Households of three or four who are out all day want a hot meal waiting when they get home. They need a plain countertop slow cooker. The cook fills it with cold food in the morning, picks slow cooking, fast cooking or keep-warm, and leaves.

Many dishes are acid, such as tomato or wine stews, and are stirred with metal spoons. The cook wants to look at the food without letting the heat out. Whatever holds the food goes to the table and then into the sink; the rest stays on the counter and is only wiped. Pots do boil over.

It plugs into a grounded 120 V household outlet and will be judged to UL 1026. It sells at about $25, so price comes before features.

The maker presses sheet metal for housewares. It has no furnaces, and it assembles by hand with ordinary torque drivers.

| Need | Target or limit |
|---|---|
| Yearly volume | 500,000 |
| Food held, up to the lid's seat | at least 2.5 litres |
| Width over everything | at most 330 mm |
| Height with lid | at most 270 mm |
| Mass, empty | at most 4 kg |
| Power at 120 V | at most 200 W |
| Cooking time from the refrigerator | 4 h fast, 8 h slow |
| Keep-warm | food stays above 60 °C |
| Lifted full | bears 1.5 times the full weight |
| Push down on one grip, complete but empty | 20 N without tipping |
| Pull on the cord | 156 N for one minute |
| Grips in use, 25 °C room | at most 60 °C |
| Boil-over of 0.25 litre | no water on live parts |
| Factory cost | at most $10 |

## Design

**What the brief asks of the structure**

Filled to the lid's seat, the cooker weighs about 6.3 kg: 3.5 kg of its own and 2.8 kg of food. I take 33 N on each of two handles, or 50 N with the factor of 1.5. The other hard loads are the 156 N cord pull and the push on one grip, which matters most when the cooker is empty.

For heat, take 2.1 kg of food and a 1.6 kg pot, warmed by 70 K. That needs about 720 kJ: 2.1 × 4.19 × 70 plus 1.6 × 0.9 × 70. At 170 W, without losses, it takes 1.2 hours. This leaves room for losses inside the four-hour target and stays under 200 W.

**A pot that lifts out of a warm well**

The food sits in a glazed stoneware crock. A thin aluminium pot would be lighter, but bare aluminium reacts with acid food and a coating suffers under metal spoons. The crock's wall is 6.5 mm. A 10 mm wall would add about 0.7 kg and break the 4 kg limit. The crock is 188 mm across the mouth and 111 mm deep to the ledge, and holds 2.81 litres.

It hangs by its flange in an aluminium liner. With the crock centred, the gap between their walls is 2.25 mm at its narrowest and about 4.6 mm lower down, so a fired pot needs no close fit. The lid is toughened glass, because the cook wants to see in. It has 2 mm of radial play in the crock's recess and lifts freely for steam.

**Heat from the side, without a thermostat**

A heater plate under the well is the obvious alternative. On the floor inside the corner, about 60 mm in radius, it would run at 1.5 W/cm². It would also need a pressure plate, held by a fixing through the floor. A band 30 mm high round the wall runs at about 1 W/cm² and needs no hole.

The band is why the cooker is round. Its pressure is the strap's tension divided by radius and width. On an oval, the long flat sides would hardly be pressed.

One extension spring draws the strap together. Its rate is about 3.2 N/mm (70,000 × 1⁴ / (8 × 5³ × 22)), and it is stretched from 32 to 40 mm, so it pulls 25 N. Over 150 K the wall's circumference grows about 2 mm, which the spring follows.

A thermostat would give finer control but costs a sensor, its mounting and its setting. Two fixed windings do the job: 120 ohms gives 120 W for Low, 288 ohms gives 50 W for Warm, and both give 170 W for High. A four-position switch selects them. A 216 °C thermal fuse, pressed on the liner just below the band, is the last guard.

**Keeping the outside cool and earthed**

The shell is steel, 220 mm across. Round most of the strap, 8.2 mm of air separate it from the shell. The switch needs 14 mm behind the shell, so it goes low down, where the liner's 38 mm corner curves away from it. Sixteen slots in the pan vent the wiring space.

A moulded case would need a costly heat-proof plastic this close to the band. Steel is cheaper, but it is touchable metal round live parts, so both shell and liner are earthed. The shell has an earth screw; the liner uses the tie bolt. Toothed washers bite through to the metal.

**One bolt closes the base**

The liner's rim sits on the shell's top edge, and the bottom pan takes its lower edge. One M4 bolt through the middle draws the two together and traps the shell. Screws round the edge would mean more holes and more handwork, and would still leave the liner to be fixed.

The nut is tightened to 0.1 N m with thread lock, which gives about 125 N (0.1 / (0.2 × 0.004)). A key in the pan and a dent in the liner's rim sit in notches at the ends of the shell's seam and stop the pieces turning.

**Where boiled-over food goes**

The crock's flange overhangs the liner's rim, which turns down 6 mm outside the shell. Drips therefore run down the outside. At the bottom, a 4 mm dam stands inside the shell and a skirt sheds water outward. In the well, the floor rises to a 7 mm boss, where a bonded seal sits under the bolt's head.

The shell's 13 mm hole behind the knob has no seal, and the switch lies right behind it. The boil-over test must wet the knob; if water gets through, the hole needs a collar.

**Standing and carrying**

Four feet at 86 mm radius put the tipping line 61 mm out. Three feet at that radius would put it 43 mm out, and a foot would lift at 18 N at best.

The handles reach 145.5 mm from the axis. There a foot lifts at about 25 N (34.3 × 61 / 84.5). Handles that used the whole permitted width would leave no margin. Each loop leaves 19 mm for the fingers and is phenolic, for the heat.

**Making 500,000 a year**

The shell is stamped flat, rolled and lock-seamed. Drawing it as a cup would need a 438 mm blank, twice its diameter, and the floor would then be cut out. The liner is deep-drawn from 0.8 mm aluminium 3003, with its wall opening to the mouth. The pan is pressed from 0.8 mm galvanised steel with its feet in one piece. Strap and fuse clip are stamped.

Both kinds of handle are moulded in phenolic, with the parting through the loop or arch. The knob is injection-moulded and cored to an even wall. The lid's stainless rim is rolled over the glass, and its gaskets are die-cut silicone.

The crock and glass must be bought, since the maker has no furnaces. So are the element, fuse, switch, cord, bushing and fasteners. I estimate the air round the switch at up to 95 °C on High, so the switch is rated T125 and the cord 105 °C. That leaves the cord only 10 K, so the air there must be measured.

**Order of assembly**

1. Wrap element and strap round the liner, hook the spring, rivet on the clip with its fuse, and fit the sealed bolt and earth link.
2. Fit handles, switch, cord and earth screw to the shell.
3. Lower the liner in, turn the base over, connect the leads and earth link, then fit the pan and its nut.
4. Push on the knob. Add the crock and the finished lid.

**Check against the brief**

- Capacity: met, 2.81 litres for at least 2.5.
- Width and height: met, 291 mm of 330 and 240.5 mm of 270.
- Mass: met, 3.5 kg of 4.
- Power: met, 170 W of 200.
- Cooking times and keep-warm: to be tested.
- Lifting full: handles met by calculation, the shell round their screws to be tested. At 50 N a handle's loop sees about 2 MPa (50 × 25 / 642), where moulded phenolic bears some 50, and its two screws share about 53 N (50 × 29.5 / 28), or 0.3 MPa on 9 mm of thread.
- Tipping: met, 25 N for at least 20. The bare base weighs only about 1.4 kg and lifts a foot at about 10 N on a handle.
- Cord pull: to be tested. I expect the shell to hold but perhaps to keep a slight dent.
- Grip temperature, boil-over and UL 1026: to be tested. I expect the crock's ears to miss the 60 °C limit, since they are bare stoneware in one piece with the hot pot. The instructions must call for oven gloves to lift it out, but that doesn't meet the limit. The ears need insulating grips, which aren't in the model, or the buyer must say whether gloves will do; that answer isn't in yet.
- Cost: not costed. Suppliers' prices and timed handwork must be added up against the $10 before release. The fixed windings, seamed shell, single bolt and standard bought parts serve it.
- Volume: the pressed and moulded pieces suit 500,000 a year.

Some weak spots stay open. The steel feet have no pads, and need them unless a trial shows that they neither slip nor scratch. Overtightening the single bolt dishes the liner, so its driver must be set to 0.1 N m. The fuse opens for good.

One I don't accept in a cooker that works alone all day: by my estimate a crock boiled dry may not get hot enough to open the fuse. Before release, a dry run on High with thermocouples must show every part within its limit, or a lower-rated fuse must open first and still hold through normal cooking. The model still has the 216 °C fuse, not a lower-rated one.

design.py (build123d, millimetres) builds the pieces and their assembly, and ends with product, the parts list, where each made piece names the folder of its shop programs. Its other words: bodies: what moves as one, the first standing still; joins: how the copies of a body hold; joints: a tree, each at 0 in the pose drawn; holds_by: the pair that keeps a setting, or hand, or load; loose: taken away before the rest moves; flexible: thin and springy; springs: their two ends; cables: drawn only; order: each copy with the way it comes from, and how far; show: about six seconds of the product at work; set: formed after fitting; comes_out: pulls right out; carries: the load of its use; yearly: how many are made in a year; spec: the ratings, loads, sizes and flows of such a product; turn: leaves its place by turning. Part 1 of 2:

FILE: design.py
"""Manual slow cooker, round, 3 quart, 120 V."""
from math import cos, radians, sin, tan

from build123d import *


# Shell
SHELL_R, SHELL_H = 110, 163
SHELL_T, SHELL_Z = 0.7, 17
SHELL_TOP, SHELL_IN = SHELL_Z + SHELL_H, SHELL_R - SHELL_T
HEM_R, HEM_LEG, SEAM_FLAT, SEAM_ARC, JOGGLE, JOGGLE_R = 0.4, 4, 5.5, 6.5, 25, 0.7  # lock seam at the back
CORD_AT, CORD_Z, CORD_D = 65, 50, 6.4  # SVT 3 x 18 AWG cord, degrees from +x
CORD_HOLE, CORD_FLATS, BUSHING_IN, BUSHING_GROOVE = 12.7, 11.4, 7, 1.3  # standard double-D hole of a strain relief
STUD_AT, STUD_Z = 80, 31  # the shell's earth stud
TERMINAL_T, TERMINAL_L, BARREL_R, STUD_SAG = 0.8, 12, 1.8, 0.06  # its ring terminal, on the curved wall
M3_HOLE, M4_HOLE, TAPPING_HOLE = 3.4, 4.5, 4  # clearance holes

# Keys: both ends of the seam are notched away; a lug of the pan and a dent in the liner's rim sit in the notches
KEY_X, KEY_W, KEY_H, KEY_FLANK, KEY_R, KEY_PLAY, NOTCH_H = 6.3, 17, 3.5, 20, 1.6, 0.3, 4.5  # their roots are drawn sharp

# Bottom pan: the shell stands on its ledge, round a raised dam; its skirt sheds drips outward
PAN_SKIRT_R, PAN_DROP = 111.4, 5  # the skirt stands just proud of the shell, to leave a flat between the ledge's two bends
DAM_IN, DAM_OUT, DAM_H, DAM_LEAN = 104.5, 108.6, 4, 3
PAN_T, PAN_FLOOR_Z, PAN_BLEND, PAN_BEND = 0.8, 6, 3, 0.8
PAN_BOSS_Z, PAN_BOSS_R, PAN_BOSS_FOOT = 13, 10, 24  # recess for the nut
FEET, FOOT_AT, FOOT_BALL, FOOT_BLEND = 4, 86, 14, 3
VENT_W, VENT_L, VENT_AT, VENT_PITCH, VENTS = 3, 24, 66, 9, 4  # a group between each two feet

# Liner: its rim is turned down over the shell; the heater wraps a straight land of its wall
RIM_R, RIM_DROP = 1.8, 6
LINER_MOUTH, LINER_LAND, LINER_FLOOR_Z, LAND_TOP_Z = 104, 98.5, 57, 128
LINER_T, LINER_CORNER, MOUTH_BLEND, LAND_BLEND = 0.8, 38, 3, 20
BOSS_R, BOSS_H, CONE_TOP_R, CONE_H, CONE_R = 5.5, 7, 12, 4.5, 57  # the floor rises to a boss: it bears the tie bolt's pull, and spills run away from the hole
TIE_L, SEAL_D, SEAL_BORE, SEAL_T = 60, 8.6, 4.9, 1  # tie bolt and its M4 bonded seal
BOSS_TOP, RIM_TOP = LINER_FLOOR_Z + BOSS_H, SHELL_TOP + LINER_T

# Band heater: 120 ohms for Low, 288 ohms for Warm, both for High; its spring lies at the back left
HEATER_Z, HEATER_H, HEATER_T, HEATER_GAP, SPRING_AT = 111, 30, 1.5, 18, 135
BAND_PINCH, TERMINALS_AT, TAB_PITCH = 0.1, -65, 9  # the spring draws element and strap tight; the grip is drawn as an overlap
BLOCK_TOP, BLOCK_H, BLOCK_T = -14, 8, 5  # the element's three flying leads are crimped on in this block
HEATER_R = LINER_LAND + LINER_T - BAND_PINCH
STRAP_W, STRAP_T, STRAP_GAP, STRAP_LEAD, STRAP_PILOT = 26, 0.5, 23, 1.5, 3
LUG_R, LUG_H, LUG_LEAN, FINGER_W, FINGER_H = 0.5, 3.1, 8, 3, 3
SPRING_D, SPRING_WIRE, SPRING_COILS, SPRING_FREE = 6, 1, 22, 32

# Thermal fuse: a riveted clip presses it on the liner's wall just below the heater
FUSE_D, FUSE_L, FUSE_LEAD, WIRE_D = 5, 16, 10, 2.2
FUSE_DIP, RIVET_DIP = 7, 23  # degrees down the liner's corner
RIVET_D, RIVET_HOLE, RIVET_HEAD, RIVET_GRIP = 3, 3.1, (5.2, 1.8), 1.3
CLIP_W, CLIP_T, CLIP_R, CLIP_TAIL, CLIP_FOOT, CLIP_RISE, CLIP_WRAP = 12, 0.3, 1.8, 6, 4, 75, 210
CLIP_KINK, CLIP_FREE, CLIP_PINCH = 4, 5, 0.3  # the arm is kinked 5 degrees further than it sits, and presses with about 10 N; the cradle grips the fuse's sleeve
SPLICE_D, SPLICE_BORE, SPLICE_L = 5.5, 1.2, 24  # butt crimps that join the cord's cores to the leads, and hang on them

# Crock
CROCK_R, CROCK_FLANGE_H, CROCK_SEAT_R, EAR_R, EAR_T = 118, 14, 115.5, 130, 7.5
EAR_TIP, EAR_ROOT, EAR_ROUND, EAR_BLEND, CROCK_EDGE = 29, 44, 14, 20, 3.5
RECESS_R, RECESS_TOP_R, LEDGE_DEPTH = 110, 112, 6
CROCK_MOUTH, CROCK_DEPTH, CROCK_WALL, CROCK_TAPER, CROCK_CORNER = 94, 111, 6.5, 4, 15
FOOT_RING = (58, 68, 2)  # inner and outer radius, height
LEDGE_Z = RIM_TOP + CROCK_FLANGE_H - LEDGE_DEPTH

# Lid
LID_R, LID_RIM_T, LID_RIM_LIP, GLASS_T, GLASS_BRIM, DOME_H = 108, 0.4, 1.2, 4, 4, 13.5
GLASS_EDGE_H, GLASS_EDGE_R, GLASS_ROOM = 6, 1, 0.3  # the glass's edge is turned down; the rim's lips grip it, its wall stands clear
GLASS_FLAT, GLASS_HOLE = 14, 11
GASKET_D, GASKET_T, GASKET_SET, LID_WASHER_T = 20, 2, 1.6, 1.5  # the washer seats on the boss at a squeeze of 20%
GLASS_Z = LEDGE_Z + LID_RIM_T + GLASS_EDGE_H / 2
GLASS_TOP = GLASS_Z + GLASS_EDGE_H / 2 + DOME_H
GRIP_FOOT_R, GRIP_EDGE, GRIP_CROWN, GRIP_DISH = 32, 1.6, 3.7, 2  # the foot's rim stands on the dome
ARCH_HALF, ARCH_RISE, ARCH_T, ARCH_W = 24, 26.5, 7.5, 12
GRIP_BOSS_D, GRIP_BOSS_H = 9, GLASS_T + 2 * GASKET_SET
LID_SCREW_D, LID_SCREW_L, GRIP_PILOT_D, GRIP_PILOT_DEPTH = 4, 10, 3.4, 9.4

# Side handles
HANDLE_Z, PLATE_L, PLATE_H, PLATE_T, PLATE_CROWN = 132, 82, 56, 4.5, 1
LOOP_AT, LOOP_R, LOOP_W, LOOP_H = 109, 30.5, 12, 16.5
HANDLE_SCREW_AT, PILOT_D, PILOT_DEPTH = 14.5, 3, 13.5  # for 3.5 mm tapping screws

# Knob and switch: Off, Low, High, Warm clockwise; drawn at High
KNOB_AT = 270
KNOB_Z, KNOB_R, KNOB_H, KNOB_FACE_R, KNOB_CROWN, KNOB_GAP, KNOB_STEP = 58, 17.5, 5, 13.5, 6.5, 0.8, 36
BAR_W, BAR_NOSE, BAR_TAIL, BAR_H, BAR_END_H, BAR_ROUND = 7.5, 20.5, 19, 16, 6, 2.6
KNOB_WALL, HUB_D, HUB_OUT, SOCKET_TOP, HUB_HOLE = 2, 11.5, 3.5, 4, 13
SHAFT_D, SHAFT_FLAT = 6, 4.5  # standard 6 mm flatted shaft
SLEEVE_T, SLEEVE_L, SLEEVE_SLIT, SLEEVE_BOW, BARB = 0.3, 7, 1.2, 0.2, 0.3  # the knob's spring clip: its flat bows onto the shaft, its barbs bite the socket
SWITCH_W, SWITCH_H, SWITCH_DEPTH, SHAFT_IN, POST_AT, POST_H, POST_THREAD = 26, 25, 10, 6, 9.5, 4, 9
TAB_W, TAB_T, TAB_L = 4.8, 0.8, 7  # 4.8 mm push-on tabs

# Plug, NEMA 5-15P; seen from the blades with the earth pin down, the wide neutral is on the right
BLADE_WIDTHS, BLADE_T, BLADE_L, BLADE_PITCH, PIN_D, PIN_L, PIN_AT = (7.9, 6.35), 1.5, 16, 12.7, 4.8, 21, 11.9
PLUG_W, PLUG_H, PLUG_L, PLUG_TAIL, PLUG_AT = 25, 24, 30, 14, (10, 150)

DRAFT = 1
FORM_BASE = 20  # depth of the forms under the drawn pieces
NUT_H, WASHER_D, WASHER_T, CORE_SPREAD = 3.2, 8, 0.5, 1.8  # M4 nut and DIN 6798 lock washer, pressed flat; cores in the cord
ON_FLOOR = (Align.CENTER, Align.CENTER, Align.MIN)
HANGING = (Align.CENTER, Align.CENTER, Align.MAX)


def polar(r, angle, z=0):
    return Vector(r * cos(radians(angle)), r * sin(radians(angle)), z)


def facing(r, angle, z):
    """A place on the wall: z points outward, y up."""
    return Plane(polar(r, angle, z), x_dir=polar(1, angle + 90), z_dir=polar(1, angle)).location


def rounded(corners):
    """A line through (x, y) or (x, y, radius) corners."""
    points, edges = [Vector(c[:2]) for c in corners], []
    at = points[0]
    for before, corner, after, given in zip(points, points[1:], points[2:], corners[1:]):
        way_in, way_out = (corner - before).normalized(), (after - corner).normalized()
        back = sum(given[2:]) * tan(radians(way_in.get_angle(way_out)) / 2)
        edges.append(Edge.make_line(at, corner - way_in * back))
        at = corner + way_out * back
        if back:
            edges.append(Edge.make_tangent_arc(corner - way_in * back, way_in, at))
    return Wire([*edges, Edge.make_line(at, points[-1])])


def folded(start, heading, folds, t):
    """The middle line of a strip: a number is a flat, (angle, inside radius) a bend, positive to the left."""
    at, edges = Vector(start), []
    for fold in folds:
        if isinstance(fold, tuple):
            angle, r = fold[0], (fold[1] + t / 2) * (1 if fold[0] > 0 else -1)
            centre = at + polar(r, heading + 90)
            edges.append(Edge.make_three_point_arc(at, *(centre + polar(r, heading - 90 + a) for a in (angle / 2, angle))))
            at, heading = centre + polar(r, heading - 90 + angle), heading + angle
        else:
            edges.append(Edge.make_line(at, at + polar(fold, heading)))
            at += polar(fold, heading)
    return edges


def sheet(edges, left, right):
    """The section of a sheet that lies so far to the left and right of a smooth line."""
    sides = [[[e @ u + (e % u).rotate(Axis.Z, 90) * d for u in (0, 0.5, 1)] for e in edges] for d in (left, -right)]
    lines = [Edge.make_line(p[0], p[2]) if e.geom_type == GeomType.LINE else Edge.make_three_point_arc(*p) for side in sides for e, p in zip(edges, side)]
    return Face(Wire([*lines, Edge.make_line(sides[0][0][0], sides[1][0][0]), Edge.make_line(sides[0][-1][2], sides[1][-1][2])]))


# The shell's two hems hook into each other; the joggle sets the inner one three layers in. The seam is pressed tight, and drawn with a slight gap
SHELL_MID, LAYER = SHELL_R - SHELL_T / 2, HEM_R + SHELL_T / 2
SHELL_START = (SEAM_FLAT - HEM_LEG, SHELL_MID - 2 * LAYER)
SHELL_WRAP = [HEM_LEG, (180, HEM_R), SEAM_FLAT, (360 - SEAM_ARC, SHELL_IN), 1, (JOGGLE + SEAM_ARC, JOGGLE_R)]
NO_SLANT = folded(SHELL_START, 0, [*SHELL_WRAP, (-JOGGLE, JOGGLE_R)], SHELL_T)[-1] @ 1
JOGGLE_SLANT = (NO_SLANT.Y - SHELL_MID + 3 * LAYER) / sin(radians(JOGGLE))
SEAM_BASE = NO_SLANT.X - JOGGLE_SLANT * cos(radians(JOGGLE)) - SHELL_START[0] + SHELL_T
SHELL_FOLDS = [*SHELL_WRAP, JOGGLE_SLANT, (-JOGGLE, JOGGLE_R), SEAM_BASE, (-180, HEM_R), HEM_LEG]
HANDLE_SCREWS = [side + turn for side in (0, 180) for turn in (-HANDLE_SCREW_AT, HANDLE_SCREW_AT)]
SHELL_HOLES = [  # degrees from +x, height above the floor, diameter
    (KNOB_AT, KNOB_Z, HUB_HOLE),
    (STUD_AT, STUD_Z, M4_HOLE),
    *[(KNOB_AT, KNOB_Z + up, M3_HOLE) for up in (-POST_AT, POST_AT)],
    *[(angle, HANDLE_Z, TAPPING_HOLE) for angle in HANDLE_SCREWS],
]


def key(grow, h, inner=LINER_LAND, outer=SHELL_R + 10):
    """A key across the seam between two radii, on the shell's lower edge at z = 0; grown, its notch."""
    half = KEY_W / 2 + grow / cos(radians(KEY_FLANK)) + KEY_H * tan(radians(KEY_FLANK))
    with BuildPart() as lug:
        with BuildSketch(Plane.XZ), Locations((KEY_X, -KEY_H)):
            Trapezoid(2 * half, KEY_H + h, 90 - KEY_FLANK, align=(Align.CENTER, Align.MIN))
        extrude(amount=-outer - 1)
        Cylinder(outer, 4 * KEY_H, mode=Mode.INTERSECT)
        Cylinder(inner, 4 * KEY_H, mode=Mode.SUBTRACT)
        fillet(lug.faces().sort_by(Axis.Z)[-1].edges(), KEY_R + grow)
    return lug.part


def make_shell():
    notch = key(KEY_PLAY, NOTCH_H)
    notches = [notch, mirror(notch, Plane.XY.offset(SHELL_H / 2))]
    with BuildPart() as shell:
        with BuildSketch():
            add(sheet(folded(SHELL_START, 0, SHELL_FOLDS, SHELL_T), SHELL_T / 2, SHELL_T / 2))
        extrude(amount=SHELL_H, dir=(0, 0, 1))
        add(notches, mode=Mode.SUBTRACT)
        for angle, z, d in SHELL_HOLES:
            with Locations(facing(SHELL_R, angle, z - SHELL_Z)):
                Cylinder(d / 2, 4, mode=Mode.SUBTRACT)
        with BuildSketch(facing(SHELL_R, CORD_AT, CORD_Z - SHELL_Z)):
            Circle(CORD_HOLE / 2)
            Rectangle(2 * CORD_HOLE, CORD_FLATS, mode=Mode.INTERSECT)
        extrude(amount=2, both=True, mode=Mode.SUBTRACT)
    return shell.part


def beneath(corners, t, inset):
    """The solid under the upper face of a drawn piece that ends in a skirt; with inset, under its lower face."""
    line, (skirt_r, edge_z) = rounded(corners), corners[-1]
    with BuildPart() as form:
        with BuildSketch(Plane.XZ):
            with BuildLine():
                add(line)
                Polyline((skirt_r, edge_z), (skirt_r - t, edge_z), (skirt_r - t, -FORM_BASE), (0, -FORM_BASE), corners[0])
            make_face()
            if inset:
                add(sheet(line.edges(), 0, inset), mode=Mode.SUBTRACT)
        revolve(axis=Axis.Z)
    return form.part


PAN_LINE = [(0, PAN_BOSS_Z + PAN_T), (PAN_BOSS_R, PAN_BOSS_Z + PAN_T, PAN_BLEND + PAN_T), (PAN_BOSS_FOOT, PAN_FLOOR_Z + PAN_T, PAN_BLEND),
            (DAM_IN - DAM_LEAN, PAN_FLOOR_Z + PAN_T, PAN_BLEND), (DAM_IN, SHELL_Z + DAM_H, PAN_BEND + PAN_T), (DAM_OUT, SHELL_Z + DAM_H, PAN_BEND + PAN_T),
            (DAM_OUT, SHELL_Z, PAN_BEND), (PAN_SKIRT_R, SHELL_Z, PAN_BEND + PAN_T), (PAN_SKIRT_R, SHELL_Z - PAN_DROP)]
VENT_SLOTS = [(Rot(0, 0, k * 360 / FEET) * Pos(VENT_AT, (i - (VENTS - 1) / 2) * VENT_PITCH)) for k in range(FEET) for i in range(VENTS)]


def pan_form(inset):
    dish, rise = beneath(PAN_LINE, PAN_T, inset), PAN_T - inset
    lug = Pos(0, 0, SHELL_Z) * key(-inset, KEY_H - inset, DAM_IN + 1.5, PAN_SKIRT_R - inset)
    with BuildPart() as form:
        add([dish, lug])
        with Locations((0, 0, FOOT_BALL)), PolarLocations(FOOT_AT, FEET, 180 / FEET):
            Sphere(FOOT_BALL - rise, arc_size2=-25, align=None, mode=Mode.SUBTRACT)
        roots = form.edges().filter_by_position(Axis.Z, PAN_FLOOR_Z + rise - 0.01, PAN_FLOOR_Z + rise + 0.01)
        fillet([e for e in roots if e.geom_type == GeomType.CIRCLE and e.arc_center.length > FOOT_AT], FOOT_BLEND + rise)
    return form.part


def make_bottom_pan():
    upper, lower = pan_form(0), pan_form(PAN_T)
    with BuildPart() as pan:
        add(upper)
        add(lower, mode=Mode.SUBTRACT)
        with BuildSketch():
            Circle(M4_HOLE / 2)
            with Locations(VENT_SLOTS):
                SlotCenterToCenter(VENT_L, VENT_W)
        extrude(amount=SHELL_Z, mode=Mode.SUBTRACT)
    return pan.part


def on_corner(dip, out=0):
    """A place on the outside of the liner's corner: z points outward, x up the wall."""
    return Pos(LINER_LAND - LINER_CORNER, 0, LINER_CORNER) * Rot(0, 90 + dip, 0) * Pos(0, 0, LINER_CORNER + LINER_T + out) * Rot(0, 0, 180)


SKIRT_R, LINER_H = SHELL_R + RIM_R + LINER_T, RIM_TOP - LINER_FLOOR_Z
LINER_LINE = [(0, BOSS_H), (BOSS_R, BOSS_H, MOUTH_BLEND), (CONE_TOP_R, CONE_H, LAND_BLEND), (CONE_R, 0, LINER_CORNER), (LINER_LAND, 0, LINER_CORNER),
              (LINER_LAND, LAND_TOP_Z - LINER_FLOOR_Z, LAND_BLEND), (LINER_MOUTH, LINER_H, MOUTH_BLEND), (SKIRT_R, LINER_H, RIM_R + LINER_T), (SKIRT_R, LINER_H - LINER_T - RIM_DROP)]


def liner_form(inset):
    rise = LINER_T - inset
    return beneath(LINER_LINE, LINER_T, inset) - mirror(key(-rise, KEY_H - rise), Plane.XY.offset((LINER_H - LINER_T) / 2))


def make_liner():
    upper, lower = liner_form(0), liner_form(LINER_T)
    with BuildPart() as liner:
        add(upper)
        add(lower, mode=Mode.SUBTRACT)
        with Locations((0, 0, BOSS_H)):
            Cylinder(M4_HOLE / 2, 4, mode=Mode.SUBTRACT)
        with Locations(on_corner(RIVET_DIP)):
            Cylinder(RIVET_HOLE / 2, 4, mode=Mode.SUBTRACT)
    return liner.part


def make_heating_element():
    with BuildPart() as element:
        with BuildSketch(Plane.XZ.rotated((0, 0, SPRING_AT + HEATER_GAP / 2))):
            with Locations((HEATER_R + HEATER_T / 2, 0)):
                Rectangle(HEATER_T, HEATER_H)
        revolve(axis=Axis.Z, revolution_arc=360 - HEATER_GAP)
        with Locations(facing(HEATER_R + 2 * BAND_PINCH, TERMINALS_AT, BLOCK_TOP)):
            Box(3 * TAB_PITCH, BLOCK_H, BLOCK_T, align=(Align.CENTER, Align.MAX, Align.MIN))
    return element.part


# The strap's lugs stand each side of +x and lean apart; each ends in a finger that takes a hook of the spring.
STRAP_R = HEATER_R + HEATER_T - BAND_PINCH
LUG_BEND = 90 - STRAP_GAP / 2 + LUG_LEAN
STRAP_END = [STRAP_LEAD, (LUG_BEND, LUG_R), LUG_H + FINGER_H]
LUG = folded(polar(STRAP_R + STRAP_T / 2, STRAP_GAP / 2), STRAP_GAP / 2 - 90, STRAP_END, STRAP_T)[-1]
STRAP_FOLDS = [LUG_H + FINGER_H, (-LUG_BEND, LUG_R), STRAP_LEAD, (360 - STRAP_GAP, STRAP_R), STRAP_LEAD, (-LUG_BEND, LUG_R), LUG_H + FINGER_H]
STRAP_LINE = folded(LUG @ 1, 180 + LUG_LEAN, STRAP_FOLDS, STRAP_T)
HOOK = LUG @ 0 + polar(LUG_H + SPRING_WIRE / 2 + 0.1, LUG_LEAN)
HOOK_R = SPRING_D / 2 - SPRING_WIRE
HOOK_SAG = HOOK_R - (HOOK_R**2 - FINGER_W**2 / 4) ** 0.5
SPRING_X, SPRING_L = HOOK.X, round(2 * (HOOK.Y + HOOK_SAG) + STRAP_T + SPRING_WIRE, 1)


def make_heater_strap():
    with BuildPart() as strap:
        with BuildSketch():
            add(sheet(STRAP_LINE, STRAP_T / 2, STRAP_T / 2))
        extrude(amount=STRAP_W / 2, both=True)
        for lug, lean in ((STRAP_LINE[0] @ 0, LUG_LEAN), (STRAP_LINE[-1] @ 1, -LUG_LEAN)):
            with Locations(Pos(lug) * Rot(0, 0, lean)), Locations((0, 0, (STRAP_W + FINGER_W) / 2), (0, 0, -(STRAP_W + FINGER_W) / 2)):
                Box(2 * FINGER_H, 2, STRAP_W, mode=Mode.SUBTRACT)
        with Locations(facing(STRAP_R, 180, 0)):
            Cylinder(STRAP_PILOT / 2, 4, mode=Mode.SUBTRACT)
    return strap.part


def make_band_spring():
    with BuildPart() as spring:
        with BuildSketch():
            Circle(SPRING_D / 2)
            Circle(SPRING_D / 2 - SPRING_WIRE, mode=Mode.SUBTRACT)
        extrude(amount=SPRING_L)
    return spring.part


# The clip's arm and its rising flat are so long that the cradle lies round the fuse.
CLIP_START, CLIP_ROOT = (-CLIP_TAIL, CLIP_T / 2), [CLIP_TAIL + CLIP_FOOT, (-CLIP_KINK, CLIP_R)]
FUSE_SEAT = (on_corner(RIVET_DIP).inverse() * on_corner(FUSE_DIP, FUSE_D / 2)).position
CRADLE_R = (FUSE_D - CLIP_PINCH) / 2
CLIP_SPAN = (Vector(FUSE_SEAT.X, FUSE_SEAT.Z) - folded(CLIP_START, 0, CLIP_ROOT, CLIP_T)[-1] @ 1).rotate(Axis.Z, CLIP_KINK)
CLIP_SPAN -= Vector(0, CLIP_R + CLIP_T / 2) + polar(CLIP_R + CLIP_T + CRADLE_R, CLIP_RISE - 90)
CLIP_SLANT = CLIP_SPAN.Y / sin(radians(CLIP_RISE))
CLIP_FOLDS = [*CLIP_ROOT, CLIP_SPAN.X - CLIP_SLANT * cos(radians(CLIP_RISE)), (CLIP_RISE, CLIP_R), CLIP_SLANT, (-CLIP_WRAP, CRADLE_R)]


def make_fuse_clip():
    with BuildPart() as clip:
        with BuildSketch(Plane.XZ):
            add(sheet(folded(CLIP_START, 0, CLIP_FOLDS, CLIP_T), CLIP_T / 2, CLIP_T / 2))
        extrude(amount=CLIP_W / 2, both=True)
        Cylinder(RIVET_HOLE / 2, 4, mode=Mode.SUBTRACT)
    return clip.part


def make_rivet():
    head_d, head_h = RIVET_HEAD
    with BuildPart() as rivet:
        with BuildSketch(Plane.XZ):
            with BuildLine():
                for z, way in ((0, 1), (-RIVET_GRIP, -1)):
                    TangentArc((0, z + way * head_h), (head_d / 2, z), tangent=(1, 0))
                Polyline((head_d / 2, 0), (RIVET_D / 2, 0), (RIVET_D / 2, -RIVET_GRIP), (head_d / 2, -RIVET_GRIP))
                Line((0, head_h), (0, -RIVET_GRIP - head_h))
            make_face()
        revolve(axis=Axis.Z)
    return rivet.part


def make_thermal_fuse():
    with BuildPart() as fuse:
        Cylinder(FUSE_D / 2, FUSE_L)
        Cylinder(WIRE_D / 2, FUSE_L + 2 * FUSE_LEAD)
    return fuse.part

def make_crock():
    top, ledge, slope = CROCK_FLANGE_H, CROCK_FLANGE_H - LEDGE_DEPTH, tan(radians(CROCK_TAPER))
    floor, ring_in, ring_out, ring_h = ledge - CROCK_DEPTH, *FOOT_RING
    under, neck = floor - CROCK_WALL, CROCK_MOUTH + CROCK_WALL - ledge * slope
    with BuildPart() as crock:
        with BuildSketch(Plane.XY.offset(top)) as plan:
            Circle(EAR_R)
            with BuildSketch(mode=Mode.INTERSECT):
                Polygon((0, 0), (EAR_R, 0), (EAR_R, EAR_TIP - 4), (RECESS_R - 4, EAR_ROOT + 4), align=None)
                mirror(about=Plane.XZ)
                mirror(about=Plane.YZ)
            Circle(CROCK_R)
            for half, r in (((EAR_TIP - 5, EAR_TIP + 5), EAR_ROUND), ((EAR_ROOT - 5, EAR_ROOT + 5), EAR_BLEND)):
                fillet([v for v in plan.vertices() if half[0] < abs(v.Y) < half[1]], r)
        extrude(amount=-EAR_T)
        fillet(crock.edges().filter_by(Plane.XY), CROCK_EDGE)
        with BuildSketch(Plane.XZ):
            with BuildLine():
                add(rounded([(0, top - 4), (CROCK_R - 0.1, top - 4), (CROCK_SEAT_R, 0, 2.5), (neck, 0, 3), (neck + under * slope, under, CROCK_CORNER + CROCK_WALL),
                             (ring_out + 1, under), (ring_out - 1, under - ring_h, 2), (ring_in + 1, under - ring_h, 2), (ring_in - 1, under), (0, under), (0, top - 4)]))
            make_face()
        revolve(axis=Axis.Z)
        with BuildSketch(Plane.XZ):
            with BuildLine():
                add(rounded([(0, floor), (CROCK_MOUTH - CROCK_DEPTH * slope, floor, CROCK_CORNER), (CROCK_MOUTH, ledge, 4), (RECESS_R, ledge, 1.5), (RECESS_TOP_R, top), (0, top), (0, floor)]))
            make_face()
        revolve(axis=Axis.Z, mode=Mode.SUBTRACT)
        fillet([e for e in crock.edges().group_by(Axis.Z)[-1] if e.geom_type == GeomType.CIRCLE and abs(e.radius - RECESS_TOP_R) < 0.01], 3)
    return crock.part


LID_RIM_IN = LID_R - LID_RIM_T
GLASS_R = LID_RIM_IN - GLASS_ROOM


def make_lid_glass():
    half, brim = GLASS_EDGE_H / 2, LID_R - GLASS_BRIM
    with BuildPart() as glass:
        with BuildSketch(Plane.XZ):
            with BuildLine():
                for z in (half, half - GLASS_T):
                    Line((GLASS_HOLE / 2, DOME_H + z), (GLASS_FLAT, DOME_H + z))
                    TangentArc((GLASS_FLAT, DOME_H + z), (brim, z), tangent=(1, 0))
                FilletPolyline((brim, half), (GLASS_R, half), (GLASS_R, -half), (brim, -half), (brim, half - GLASS_T), radius=GLASS_EDGE_R)
                Line((GLASS_HOLE / 2, DOME_H + half), (GLASS_HOLE / 2, DOME_H + half - GLASS_T))
            make_face()
        revolve(axis=Axis.Z)
    return glass.part


def make_lid_rim():
    half, lip = GLASS_EDGE_H / 2, LID_RIM_IN - GLASS_EDGE_R - LID_RIM_LIP
    channel = rounded([(lip, -half), (LID_RIM_IN, -half, GLASS_EDGE_R), (LID_RIM_IN, half, GLASS_EDGE_R), (lip, half)])
    with BuildPart() as rim:
        with BuildSketch(Plane.XZ):
            add(sheet(channel.edges(), 0, LID_RIM_T))
        revolve(axis=Axis.Z)
    return rim.part


def make_lid_handle():
    edge_z, boss_r = GRIP_EDGE - GRIP_DISH, GRIP_BOSS_D / 2
    with BuildPart() as handle:
        with BuildSketch(Plane.XZ):
            with BuildLine():
                TangentArc((0, GRIP_CROWN), (GRIP_FOOT_R, edge_z), tangent=(1, 0))
                Polyline((GRIP_FOOT_R, edge_z), (GRIP_FOOT_R, -GRIP_DISH), (GRIP_FOOT_R - 2, -GRIP_DISH), (GLASS_FLAT, 0), (boss_r, 0),
                         (boss_r - GRIP_BOSS_H * tan(radians(DRAFT)), -GRIP_BOSS_H), (0, -GRIP_BOSS_H), (0, GRIP_CROWN))
            make_face()
        revolve(axis=Axis.Z)
        with BuildLine(Plane.XZ) as path:
            EllipticalCenterArc((0, 0), ARCH_HALF, ARCH_RISE, start_angle=0, arc_size=180)
        with BuildSketch():
            with Locations((ARCH_HALF, 0)):
                Ellipse(ARCH_T / 2, ARCH_W / 2)
        sweep(path=path.line)
        fillet([e for e in handle.edges(Select.NEW) if e.center().Z > 0], 1.5)
        with Locations((0, 0, -GRIP_BOSS_H)):
            Cylinder(GRIP_PILOT_D / 2, GRIP_PILOT_DEPTH, align=ON_FLOOR, mode=Mode.SUBTRACT)
    return handle.part


def make_ring(outside, bore, t):
    with BuildPart() as ring:
        with BuildSketch():
            Circle(outside / 2)
            Circle(bore / 2, mode=Mode.SUBTRACT)
        extrude(amount=t)
    return ring.part


def make_lid_gasket():
    return make_ring(GASKET_D, GRIP_BOSS_D, GASKET_T)


def make_side_handle(drilled=True):
    """Its origin lies on the cooker's axis, about which the backplate curves."""
    face, half = SHELL_R + PLATE_T, PLATE_H / 2 + 1
    with BuildPart() as handle:
        with BuildSketch(Plane.XZ.rotated((0, 0, -45))):
            with BuildLine():
                ThreePointArc((face - PLATE_CROWN, -half), (face, 0), (face - PLATE_CROWN, half))
                Polyline((face - PLATE_CROWN, half), (SHELL_R, half), (SHELL_R, -half), (face - PLATE_CROWN, -half))
            make_face()
        revolve(axis=Axis.Z, revolution_arc=90)
        with BuildSketch(Plane.YZ):
            Ellipse(PLATE_L / 2, PLATE_H / 2)
        extrude(amount=2 * SHELL_R, mode=Mode.INTERSECT)
        fillet([e for e in handle.edges() if e.geom_type == GeomType.BSPLINE and Vector((e @ 0.5).X, (e @ 0.5).Y).length > SHELL_R + 1], 1)
        with BuildSketch(Pos(LOOP_AT, 0) * Rot(0, 0, -93) * Plane.XZ.location):
            with Locations((LOOP_R, 0)):
                Ellipse(LOOP_W / 2, LOOP_H / 2)
        revolve(axis=Axis((LOOP_AT, 0, 0), (0, 0, 1)), revolution_arc=186)
        fillet([e for e in handle.edges(Select.NEW) if Vector((e @ 0.5).X, (e @ 0.5).Y).length > SHELL_R + 1], 1.5)
        Cylinder(SHELL_R, 2 * PLATE_H, rotation=(0, 0, 180), mode=Mode.SUBTRACT)
        if drilled:
            with Locations([facing(SHELL_R, angle, 0) for angle in HANDLE_SCREWS[:2]]):
                Cylinder(PILOT_D / 2, 2 * PILOT_DEPTH, mode=Mode.SUBTRACT)
    return handle.part


def knob_bar(inset):
    """The arched grip bar, or with inset its core."""
    with BuildPart() as bar:
        with BuildSketch():
            with Locations((0, (BAR_NOSE - BAR_TAIL) / 2)):
                SlotOverall(BAR_NOSE + BAR_TAIL - 2 * inset, BAR_W - 2 * inset, rotation=90)
        extrude(amount=BAR_H + 1, taper=2)
        arch_r = (BAR_TAIL**2 + (BAR_H - BAR_END_H) ** 2) / (2 * (BAR_H - BAR_END_H))
        with Locations((0, (BAR_NOSE - BAR_TAIL) / 2, BAR_H - arch_r)):
            Cylinder(arch_r - inset, 2 * BAR_W, rotation=(0, 90, 0), mode=Mode.INTERSECT)
        fillet(bar.faces().sort_by(Axis.Z)[-1].edges(), BAR_ROUND - inset)
    return bar.part


def flatted(round_side, flat_side):
    """The section of the switch's shaft, grown on its round side and on its flat."""
    with BuildSketch() as section:
        Circle(SHAFT_D / 2 + round_side)
        split(bisect_by=Plane.YZ.offset(SHAFT_FLAT - SHAFT_D / 2 + flat_side), keep=Keep.BOTTOM)
    return section.sketch


def make_knob_clip():
    outside, inside, r = flatted(SLEEVE_T, SLEEVE_T), flatted(0, -SLEEVE_BOW), SHAFT_D / 2 + SLEEVE_T
    with BuildPart() as clip:
        with BuildSketch():
            add(outside)
            add(inside, mode=Mode.SUBTRACT)
            Rectangle(SHAFT_D, SLEEVE_SLIT, align=(Align.MAX, Align.CENTER), mode=Mode.SUBTRACT)
        extrude(amount=SLEEVE_L)
        with BuildSketch(Plane.YZ):
            Polygon((r - SLEEVE_T / 2, 2), (r + BARB, 2), (r - SLEEVE_T / 2, 4), align=None)
            mirror(about=Plane.YZ)
        extrude(amount=0.5, both=True)
    return clip.part


def make_knob():
    bar, core, socket = knob_bar(0), knob_bar(KNOB_WALL), flatted(SLEEVE_T, SLEEVE_T)
    hub_r, skirt_r, taper = HUB_D / 2, KNOB_R - KNOB_WALL, tan(radians(DRAFT))
    with BuildPart() as knob:
        with BuildSketch(Plane.XZ):
            with BuildLine():
                add(rounded([(0, KNOB_CROWN), (0, 0), (KNOB_R, 0), (KNOB_R - 0.2, KNOB_H, 2.5), (KNOB_FACE_R, KNOB_H + 0.5), (KNOB_FACE_R - 0.5, KNOB_H)]))
                TangentArc((0, KNOB_CROWN), (KNOB_FACE_R - 0.5, KNOB_H), tangent=(1, 0))
            make_face()
        revolve(axis=Axis.Z)
        add(bar)
        with BuildSketch(Plane.XZ):
            with BuildLine():
                add(rounded([(hub_r, 0), (skirt_r, 0), (skirt_r - 0.2, KNOB_H - KNOB_WALL, 0.8), (hub_r + 0.1, KNOB_CROWN - KNOB_WALL, 0.6), (hub_r, 0)]))
            make_face()
        revolve(axis=Axis.Z, mode=Mode.SUBTRACT)
        with BuildPart(mode=Mode.SUBTRACT):
            add(core)
            Cone(hub_r + 0.1, hub_r + 0.1 + BAR_H * taper, BAR_H, align=ON_FLOOR, mode=Mode.SUBTRACT)
        Cone(hub_r - HUB_OUT * taper, hub_r, HUB_OUT, align=HANGING)
        with BuildSketch(Plane.XY.offset(-HUB_OUT)):
            add(socket)
        extrude(amount=HUB_OUT + SOCKET_TOP, mode=Mode.SUBTRACT)
        chamfer(knob.faces().sort_by(Axis.Z)[0].inner_wires()[0].edges(), 0.4)
        with BuildSketch(Plane.XY.offset(SOCKET_TOP)):
            SlotOverall(SHAFT_D - 0.3, 2.8, rotation=90)
        extrude(amount=BAR_H - KNOB_WALL - SOCKET_TOP, taper=DRAFT, mode=Mode.SUBTRACT)
    return knob.part


def make_switch_body():
    with BuildPart() as body:
        with Locations((0, 0, -POST_H)):
            Box(SWITCH_W, SWITCH_H, SWITCH_DEPTH, align=HANGING)
            Hole(SHAFT_D / 2 + 0.05, SHAFT_IN)
        with GridLocations(0, 2 * POST_AT, 1, 2):
            Cylinder(2.8, POST_H, align=HANGING)
            Hole(1.5, POST_THREAD)
        with Locations((0, -SWITCH_H / 2, -POST_H - SWITCH_DEPTH / 2)), GridLocations(TAB_PITCH, 0, 3, 1):
            Box(TAB_W, TAB_L, TAB_T, align=(Align.CENTER, Align.MAX, Align.CENTER))
    return body.part


def make_switch_shaft():
    knob_back = SHELL_T + KNOB_GAP
    with BuildPart() as shaft:
        with BuildSketch(Plane.XY.offset(-POST_H - SHAFT_IN)):
            Circle(SHAFT_D / 2)
        extrude(amount=POST_H + SHAFT_IN + knob_back + SOCKET_TOP)
        with Locations((SHAFT_FLAT - SHAFT_D / 2, 0, -POST_H + 0.5)):
            Box(SHAFT_D, SHAFT_D, 20, align=(Align.MIN, Align.CENTER, Align.MIN), mode=Mode.SUBTRACT)
    return shaft.part


def make_strain_relief():
    neck, bore = CORD_HOLE / 2 - 0.05, CORD_D / 2
    with BuildPart() as bushing:
        with BuildSketch(Plane.XZ):
            Polygon((bore, -BUSHING_IN), (neck - 0.8, -BUSHING_IN), (neck + 0.7, -BUSHING_GROOVE - 1), (neck + 0.7, -BUSHING_GROOVE), (neck, -BUSHING_GROOVE),
                    (neck, 0), (neck + 2, 0), (neck + 1.5, 4), (bore, 4), align=None)
        revolve(axis=Axis.Z)
        with GridLocations(0, CORD_FLATS - 0.1 + CORD_HOLE, 1, 2):
            Box(2 * CORD_HOLE, CORD_HOLE, BUSHING_IN, align=HANGING, mode=Mode.SUBTRACT)
    return bushing.part


def make_plug():
    """Lies on z = 0, its blades toward -x."""
    blade_z = PLUG_H - 7
    with BuildPart() as plug:
        Box(PLUG_L, PLUG_W, PLUG_H, align=ON_FLOOR)
        fillet(plug.edges().filter_by(Axis.X), 5)
        with Locations(Plane.YZ.offset(PLUG_L / 2)), Locations((0, PLUG_H / 2)):
            Cone(7, 5, PLUG_TAIL, align=ON_FLOOR)
        with BuildSketch(Plane.YZ.offset(-PLUG_L / 2)):
            for side, width in zip((-1, 1), BLADE_WIDTHS):
                with Locations((side * BLADE_PITCH / 2, blade_z)):
                    Rectangle(BLADE_T, width)
        extrude(amount=-BLADE_L)
        with Locations(Plane.YZ.offset(-PLUG_L / 2)), Locations((0, blade_z - PIN_AT)):
            Cylinder(PIN_D / 2, PIN_L, align=HANGING)
    return plug.part


# Earth studs: the tie bolt for the liner, a screw for the shell. A toothed washer bites each sheet, and each ring has a nut of its own
# On the liner the ring lies between two nuts, off the aluminium; on the shell the cord's ring goes on first.
LINER_STUD, SHELL_STUD = Pos(0, 0, BOSS_TOP - LINER_T), facing(SHELL_IN - STUD_SAG, STUD_AT, STUD_Z)
RINGS = [LINER_STUD * Pos(0, 0, -WASHER_T - NUT_H), SHELL_STUD * Pos(0, 0, -WASHER_T), SHELL_STUD * Pos(0, 0, -WASHER_T - TERMINAL_T - NUT_H) * Rot(0, 0, -90)]  # link, cord, link
WASHER_SEATS = [Pos(0, 0, PAN_BOSS_Z), LINER_STUD, SHELL_STUD, *(RINGS[k] * Pos(0, 0, -TERMINAL_T) for k in (0, 2))]
NUT_SEATS = [seat * Pos(0, 0, -WASHER_T - (TERMINAL_T if seat is SHELL_STUD else 0)) for seat in WASHER_SEATS]
FUSE_PLACE = Pos(0, 0, LINER_FLOOR_Z) * on_corner(FUSE_DIP, FUSE_D / 2) * Rot(90, 0, 0)
SPLICES = [Pos(x, y, 36) * Rot(90, 0, 0) for x, y in ((56, 66), (36, 30))]  # live and neutral


def make_ring_terminal():
    with BuildPart() as terminal:
        Cylinder(4, TERMINAL_T, align=HANGING)
        Box(3, TERMINAL_L - 4, TERMINAL_T, align=(Align.CENTER, Align.MIN, Align.MAX))
        with Locations((0, TERMINAL_L, -BARREL_R)):
            Cylinder(BARREL_R, TERMINAL_L / 2, rotation=(90, 0, 0), align=ON_FLOOR)
        Cylinder(2.15, 2, mode=Mode.SUBTRACT)
    return terminal.part


def make_screw(d, length, head_d, head_h, point=0):
    """A cross-recessed pan head screw; with a point, a tapping screw."""
    with BuildPart() as screw:
        Cylinder(head_d / 2, head_h, align=ON_FLOOR)
        fillet(screw.edges().sort_by(Axis.Z)[-1], head_h / 2)
        with BuildSketch(Plane.XY.offset(head_h)):
            Rectangle(d, d / 5)
            Rectangle(d / 5, d)
        extrude(amount=-head_h / 2, mode=Mode.SUBTRACT)
        Cylinder(d / 2, length - point, align=HANGING)
        if point:
            with Locations((0, 0, -length)):
                Cone(d / 10, d / 2, point, align=ON_FLOOR)
    return screw.part


def make_nut():
    with BuildPart() as nut:
        with BuildSketch():
            RegularPolygon(3.5, 6, major_radius=False)
            Circle(2, mode=Mode.SUBTRACT)
        extrude(amount=NUT_H)
    return nut.part


if __name__ == "__main__":
    side_handle, gasket, nut, washer = make_side_handle(), make_lid_gasket(), make_nut(), make_ring(WASHER_D, 4.3, WASHER_T)
    handle_screw, switch_screw = make_screw(3.5, 13, 6.6, 2.6, 2.8), make_screw(3, 8, 5.6, 2.4)
    panel, to_high, flip = facing(SHELL_IN, KNOB_AT, KNOB_Z), Rot(0, 0, -KNOB_STEP / 2), Rot(180, 0, 0)
    terminal, splice, clip = make_ring_terminal(), make_ring(SPLICE_D, SPLICE_BORE, SPLICE_L), Pos(0, 0, LINER_FLOOR_Z) * on_corner(RIVET_DIP)
    band = Pos(0, 0, HEATER_Z) * Rot(0, 0, SPRING_AT)
    boss_end = GLASS_TOP + GASKET_SET - GRIP_BOSS_H
    assembly = Compound(children=[
        Pos(0, 0, SHELL_Z) * make_shell(),  # Shell-1
        make_bottom_pan(),  # Bottom pan-1
        Pos(0, 0, LINER_FLOOR_Z) * make_liner(),  # Liner-1
        Pos(0, 0, HEATER_Z) * make_heating_element(),  # Heating element-1
        band * make_heater_strap(),  # Heater strap-1
        band * Pos(SPRING_X, SPRING_L / 2) * Rot(90, 0, 0) * Rot(0, 0, 90) * make_band_spring(),  # Band spring-1
        Pos(0, 0, BOSS_TOP + SEAL_T) * make_screw(4, TIE_L, 8, 3.1),  # Tie bolt-1
        Pos(0, 0, BOSS_TOP) * make_ring(SEAL_D, SEAL_BORE, SEAL_T),  # Sealing washer-1
        clip * make_fuse_clip(),  # Fuse clip-1
        clip * Pos(0, 0, CLIP_T) * make_rivet(),  # Clip rivet-1
        FUSE_PLACE * make_thermal_fuse(),  # Thermal fuse-1
        facing(SHELL_R, STUD_AT, STUD_Z) * make_screw(4, 12, 8, 3.1),  # Earth screw-1
        *[ring * terminal for ring in RINGS],  # Earth terminal
        *[seat * Pos(0, 0, -WASHER_T) * washer for seat in WASHER_SEATS],  # Lock washer
        *[seat * Pos(0, 0, -NUT_H) * nut for seat in NUT_SEATS],  # Nut
        *[place * splice for place in SPLICES],  # Splice
        *[Pos(0, 0, HANDLE_Z) * Rot(0, 0, side) * side_handle for side in (0, 180)],  # Side handle
        *[facing(SHELL_IN - STUD_SAG, angle, HANDLE_Z) * flip * handle_screw for angle in HANDLE_SCREWS],  # Handle screw
        panel * make_switch_body(),  # Switch body-1
        panel * to_high * make_switch_shaft(),  # Switch shaft-1
        *[panel * Pos(0, up, SHELL_T) * switch_screw for up in (-POST_AT, POST_AT)],  # Switch screw
        panel * to_high * Pos(0, 0, SHELL_T + KNOB_GAP) * make_knob(),  # Knob-1
        panel * to_high * Pos(0, 0, SHELL_T + KNOB_GAP + SOCKET_TOP - SLEEVE_L) * make_knob_clip(),  # Knob clip-1
        facing(SHELL_R, CORD_AT, CORD_Z) * make_strain_relief(),  # Strain relief-1
        Pos(*PLUG_AT) * Rot(0, 0, 180) * make_plug(),  # Plug-1
        Pos(0, 0, RIM_TOP) * make_crock(),  # Crock-1
        Pos(0, 0, GLASS_Z) * make_lid_glass(),  # Lid glass-1
        Pos(0, 0, GLASS_Z) * make_lid_rim(),  # Lid rim-1
        Pos(0, 0, GLASS_TOP + GASKET_SET) * make_lid_handle(),  # Lid handle-1
        *[Pos(0, 0, z) * gasket for z in (GLASS_TOP + GASKET_SET - GASKET_T, boss_end)],  # Lid gasket
        Pos(0, 0, boss_end - LID_WASHER_T) * make_ring(GASKET_D, 4.3, LID_WASHER_T),  # Lid washer-1
        Pos(0, 0, boss_end - LID_WASHER_T) * flip * make_screw(LID_SCREW_D, LID_SCREW_L, 7, 2.6),  # Lid screw-1
    ])


def lead(d, finish, *points):
    """A cable on the base, through (place, direction) pairs."""
    return {"d": d, "finish": finish, "through": [["base", [round(v, 2) for v in at], [round(v, 3) for v in way]] for at, way in points]}


UP, DOWN, OUT = Vector(0, 0, 1), Vector(0, 0, -1), polar(1, CORD_AT)
SWITCH_TABS = [Vector(k * TAB_PITCH, POST_H + SWITCH_DEPTH / 2 - SHELL_IN, KNOB_Z - SWITCH_H / 2 - TAB_L) for k in (-1, 0, 1)]  # live, Low, Warm
HEATER_ENDS = [polar(HEATER_R + BLOCK_T / 2, TERMINALS_AT, HEATER_Z + BLOCK_TOP - BLOCK_H) + polar(k * TAB_PITCH, TERMINALS_AT + 90) for k in (-1, 0, 1)]  # 120 W, 50 W, common
FUSE_ENDS = [FUSE_PLACE.position + Vector(0, k * (FUSE_L / 2 + FUSE_LEAD), 0) for k in (1, -1)]
BARRELS = [(ring * Pos(0, TERMINAL_L, -BARREL_R)).position for ring in RINGS]
CORD_END, FRONT = polar(SHELL_R - BUSHING_IN, CORD_AT, CORD_Z), Vector(0, -1, 0)
LIVE, NEUTRAL = ([((place * Pos(0, 0, z)).position, FRONT) for z in (0, SPLICE_L)] for place in SPLICES)
LID = ["Lid glass-1", "Lid rim-1", "Lid handle-1", "Lid gasket-1", "Lid gasket-2", "Lid washer-1", "Lid screw-1"]
SWITCH = "rotary switch, 4 positions with detents, 120 V 6 A, T125"
product = {
    "name": "Slow cooker",
    "yearly": 500000,
    "pieces": {
        "Shell": {"folder": "shell", "material": "steel DC01", "finish": "black paint"},
        "Bottom pan": {"folder": "bottom_pan", "material": "galvanised steel DX51D", "finish": "black paint"},
        "Liner": {"folder": "liner", "material": "aluminium 3003-H14", "finish": "black paint"},
        "Heater strap": {"folder": "heater_strap", "material": "galvanised steel DX51D", "finish": "zinc steel", "flexible": True},
        "Band spring": {"folder": "band_spring", "material": "stainless steel 304", "finish": "stainless steel"},  # hard-drawn wire, stress-relieved
        "Fuse clip": {"folder": "fuse_clip", "material": "stainless spring steel 301", "finish": "stainless steel", "flexible": True},
        "Side handle": {"folder": "side_handle", "material": "bakelite", "finish": "black plastic"},
        "Knob": {"folder": "knob", "material": "PBT-GF30", "finish": "black plastic"},
        "Lid rim": {"folder": "lid_rim", "material": "stainless steel 304", "finish": "stainless steel", "set": True},
        "Lid handle": {"folder": "lid_handle", "material": "bakelite", "finish": "black plastic"},

        "Lid gasket": {"folder": "lid_gasket", "material": "silicone", "finish": "grey rubber"},
        "Crock": {"bought": "glazed stoneware crock, 2.83 litres", "material": "ceramic", "finish": "black paint", "grams": 1630},
        "Lid glass": {"bought": "toughened glass dome 215 x 4", "material": "glass", "finish": "clear", "grams": 365},
        "Heating element": {"bought": "mica band heater 120 V 170 W, two windings of 120 W and 50 W, three flying leads", "material": "mica", "finish": "light grey paint", "grams": 70, "flexible": True},
        "Thermal fuse": {"bought": "thermal fuse 216 C 250 V 10 A, sleeved", "finish": "white plastic", "grams": 2},
        "Switch body": {"bought": SWITCH, "material": "bakelite", "finish": "black plastic", "grams": 16,
                        "threads": [{"male": False, "d": 3, "pitch": 0.5, "from": [0, y, 0], "to": [0, y, -POST_THREAD]} for y in (-POST_AT, POST_AT)]},
        "Switch shaft": {"bought": SWITCH, "material": "PA6-GF30", "finish": "white plastic", "grams": 1},
        "Knob clip": {"bought": "barbed D spring clip for knobs on a 6 x 4.5 shaft", "material": "spring steel", "finish": "blackened steel", "grams": 0.3, "flexible": True},
        "Strain relief": {"bought": "snap-in strain relief bushing, cord grip for a 6.4 cord and a 12.7 x 11.4 hole", "material": "PA6", "finish": "black plastic", "grams": 1},
        "Plug": {"bought": "mains plug NEMA 5-15P 125 V on a 3 x 18 AWG cord, SVT 105 C", "material": "PVC", "finish": "black plastic", "grams": 80},
        "Earth terminal": {"bought": "crimp ring terminal M4, nickel-plated steel", "material": "steel DC01", "finish": "nickel", "grams": 1},
        "Splice": {"bought": "crimp butt splice for 18 AWG, insulated", "material": "PA6", "finish": "red plastic", "grams": 0.8},
        "Clip rivet": {"bought": f"RIVET {RIVET_D}x{RIVET_GRIP}", "material": "aluminium 1050-H14", "finish": "aluminium"},
        "Sealing washer": {"bought": "bonded seal M4, 4.9 x 8.6 x 1, with an FKM lip", "material": "stainless steel 304", "finish": "stainless steel", "grams": 0.3},
        "Tie bolt": {"bought": "pan head machine screw DIN 7985 M4 x 60, fully threaded", "material": "cold-heading steel C10C", "finish": "zinc steel", "grams": 6,
                     "threads": [{"male": True, "d": 4, "pitch": 0.7, "from": [0, 0, 0], "to": [0, 0, -TIE_L]}]},
        "Earth screw": {"bought": "ISO7045 M4x12"},
        "Switch screw": {"bought": "ISO7045 M3x8"},
        "Nut": {"bought": "ISO4032 M4"},
        "Lock washer": {"bought": "serrated lock washer DIN 6798 M4", "material": "spring steel", "finish": "zinc steel", "grams": 0.15},
        "Handle screw": {"bought": "TAPPING 3.5x13"},  # with a cutting flute, for the phenolic
        "Lid screw": {"bought": "pan head thread-cutting screw for thermoset plastics 4 x 10, blunt", "material": "stainless steel 304", "finish": "stainless steel", "grams": 1.4,
                      "threads": [{"male": True, "d": LID_SCREW_D, "pitch": -1.8, "from": [0, 0, 0], "to": [0, 0, -LID_SCREW_L]}]},
        "Lid washer": {"bought": "fender washer 4.3 x 20 x 1.5", "material": "stainless steel 304", "finish": "stainless steel", "grams": 3.5},
    },
    "bodies": {"base": ["Shell-1"], "knob": ["Knob-1", "Knob clip-1", "Switch shaft-1"], "crock": ["Crock-1"], "lid": LID},
    "joins": [
        ["Knob clip-1", "Knob-1", "press"],
        ["Knob clip-1", "Switch shaft-1", "clamp"],
        ["Heater strap-1", "Heating element-1", "clamp"],  # no screw: the band spring draws this and the next tight
        ["Heating element-1", "Liner-1", "clamp"],
        ["Fuse clip-1", "Thermal fuse-1", "clamp"],
        ["Strain relief-1", "Shell-1", "snap"],
        ["Lid rim-1", "Lid glass-1", "crimp"],  # rolled shut
    ],
    "joints": [  # the dial's four detents and both its stops are inside the switch
        {"name": "dial", "type": "hinge", "on": "base", "moves": "knob", "at": [0, -SHELL_R, KNOB_Z], "axis": [0, 1, 0], "range": [-2 * KNOB_STEP, KNOB_STEP], "holds_by": ["Switch shaft-1", "Switch body-1"]},
        {"name": "crock", "type": "turn-slide", "on": "base", "moves": "crock", "at": [0, 0, RIM_TOP], "axis": [0, 0, 1], "range": {"slide": [0, 125], "turn": [-180, 180]}, "comes_out": True},
        {"name": "lid", "type": "turn-slide", "on": "crock", "moves": "lid", "at": [0, 0, LEDGE_Z], "axis": [0, 0, 1], "range": {"slide": [0, 70], "turn": [-180, 180]}, "loose": True},
    ],
    "springs": [{"copy": "Band spring-1", **{end: ["base", list(Vector(SPRING_X, k * SPRING_L / 2, HEATER_Z).rotate(Axis.Z, SPRING_AT))] for end, k in (("from", 1), ("to", -1))}}],
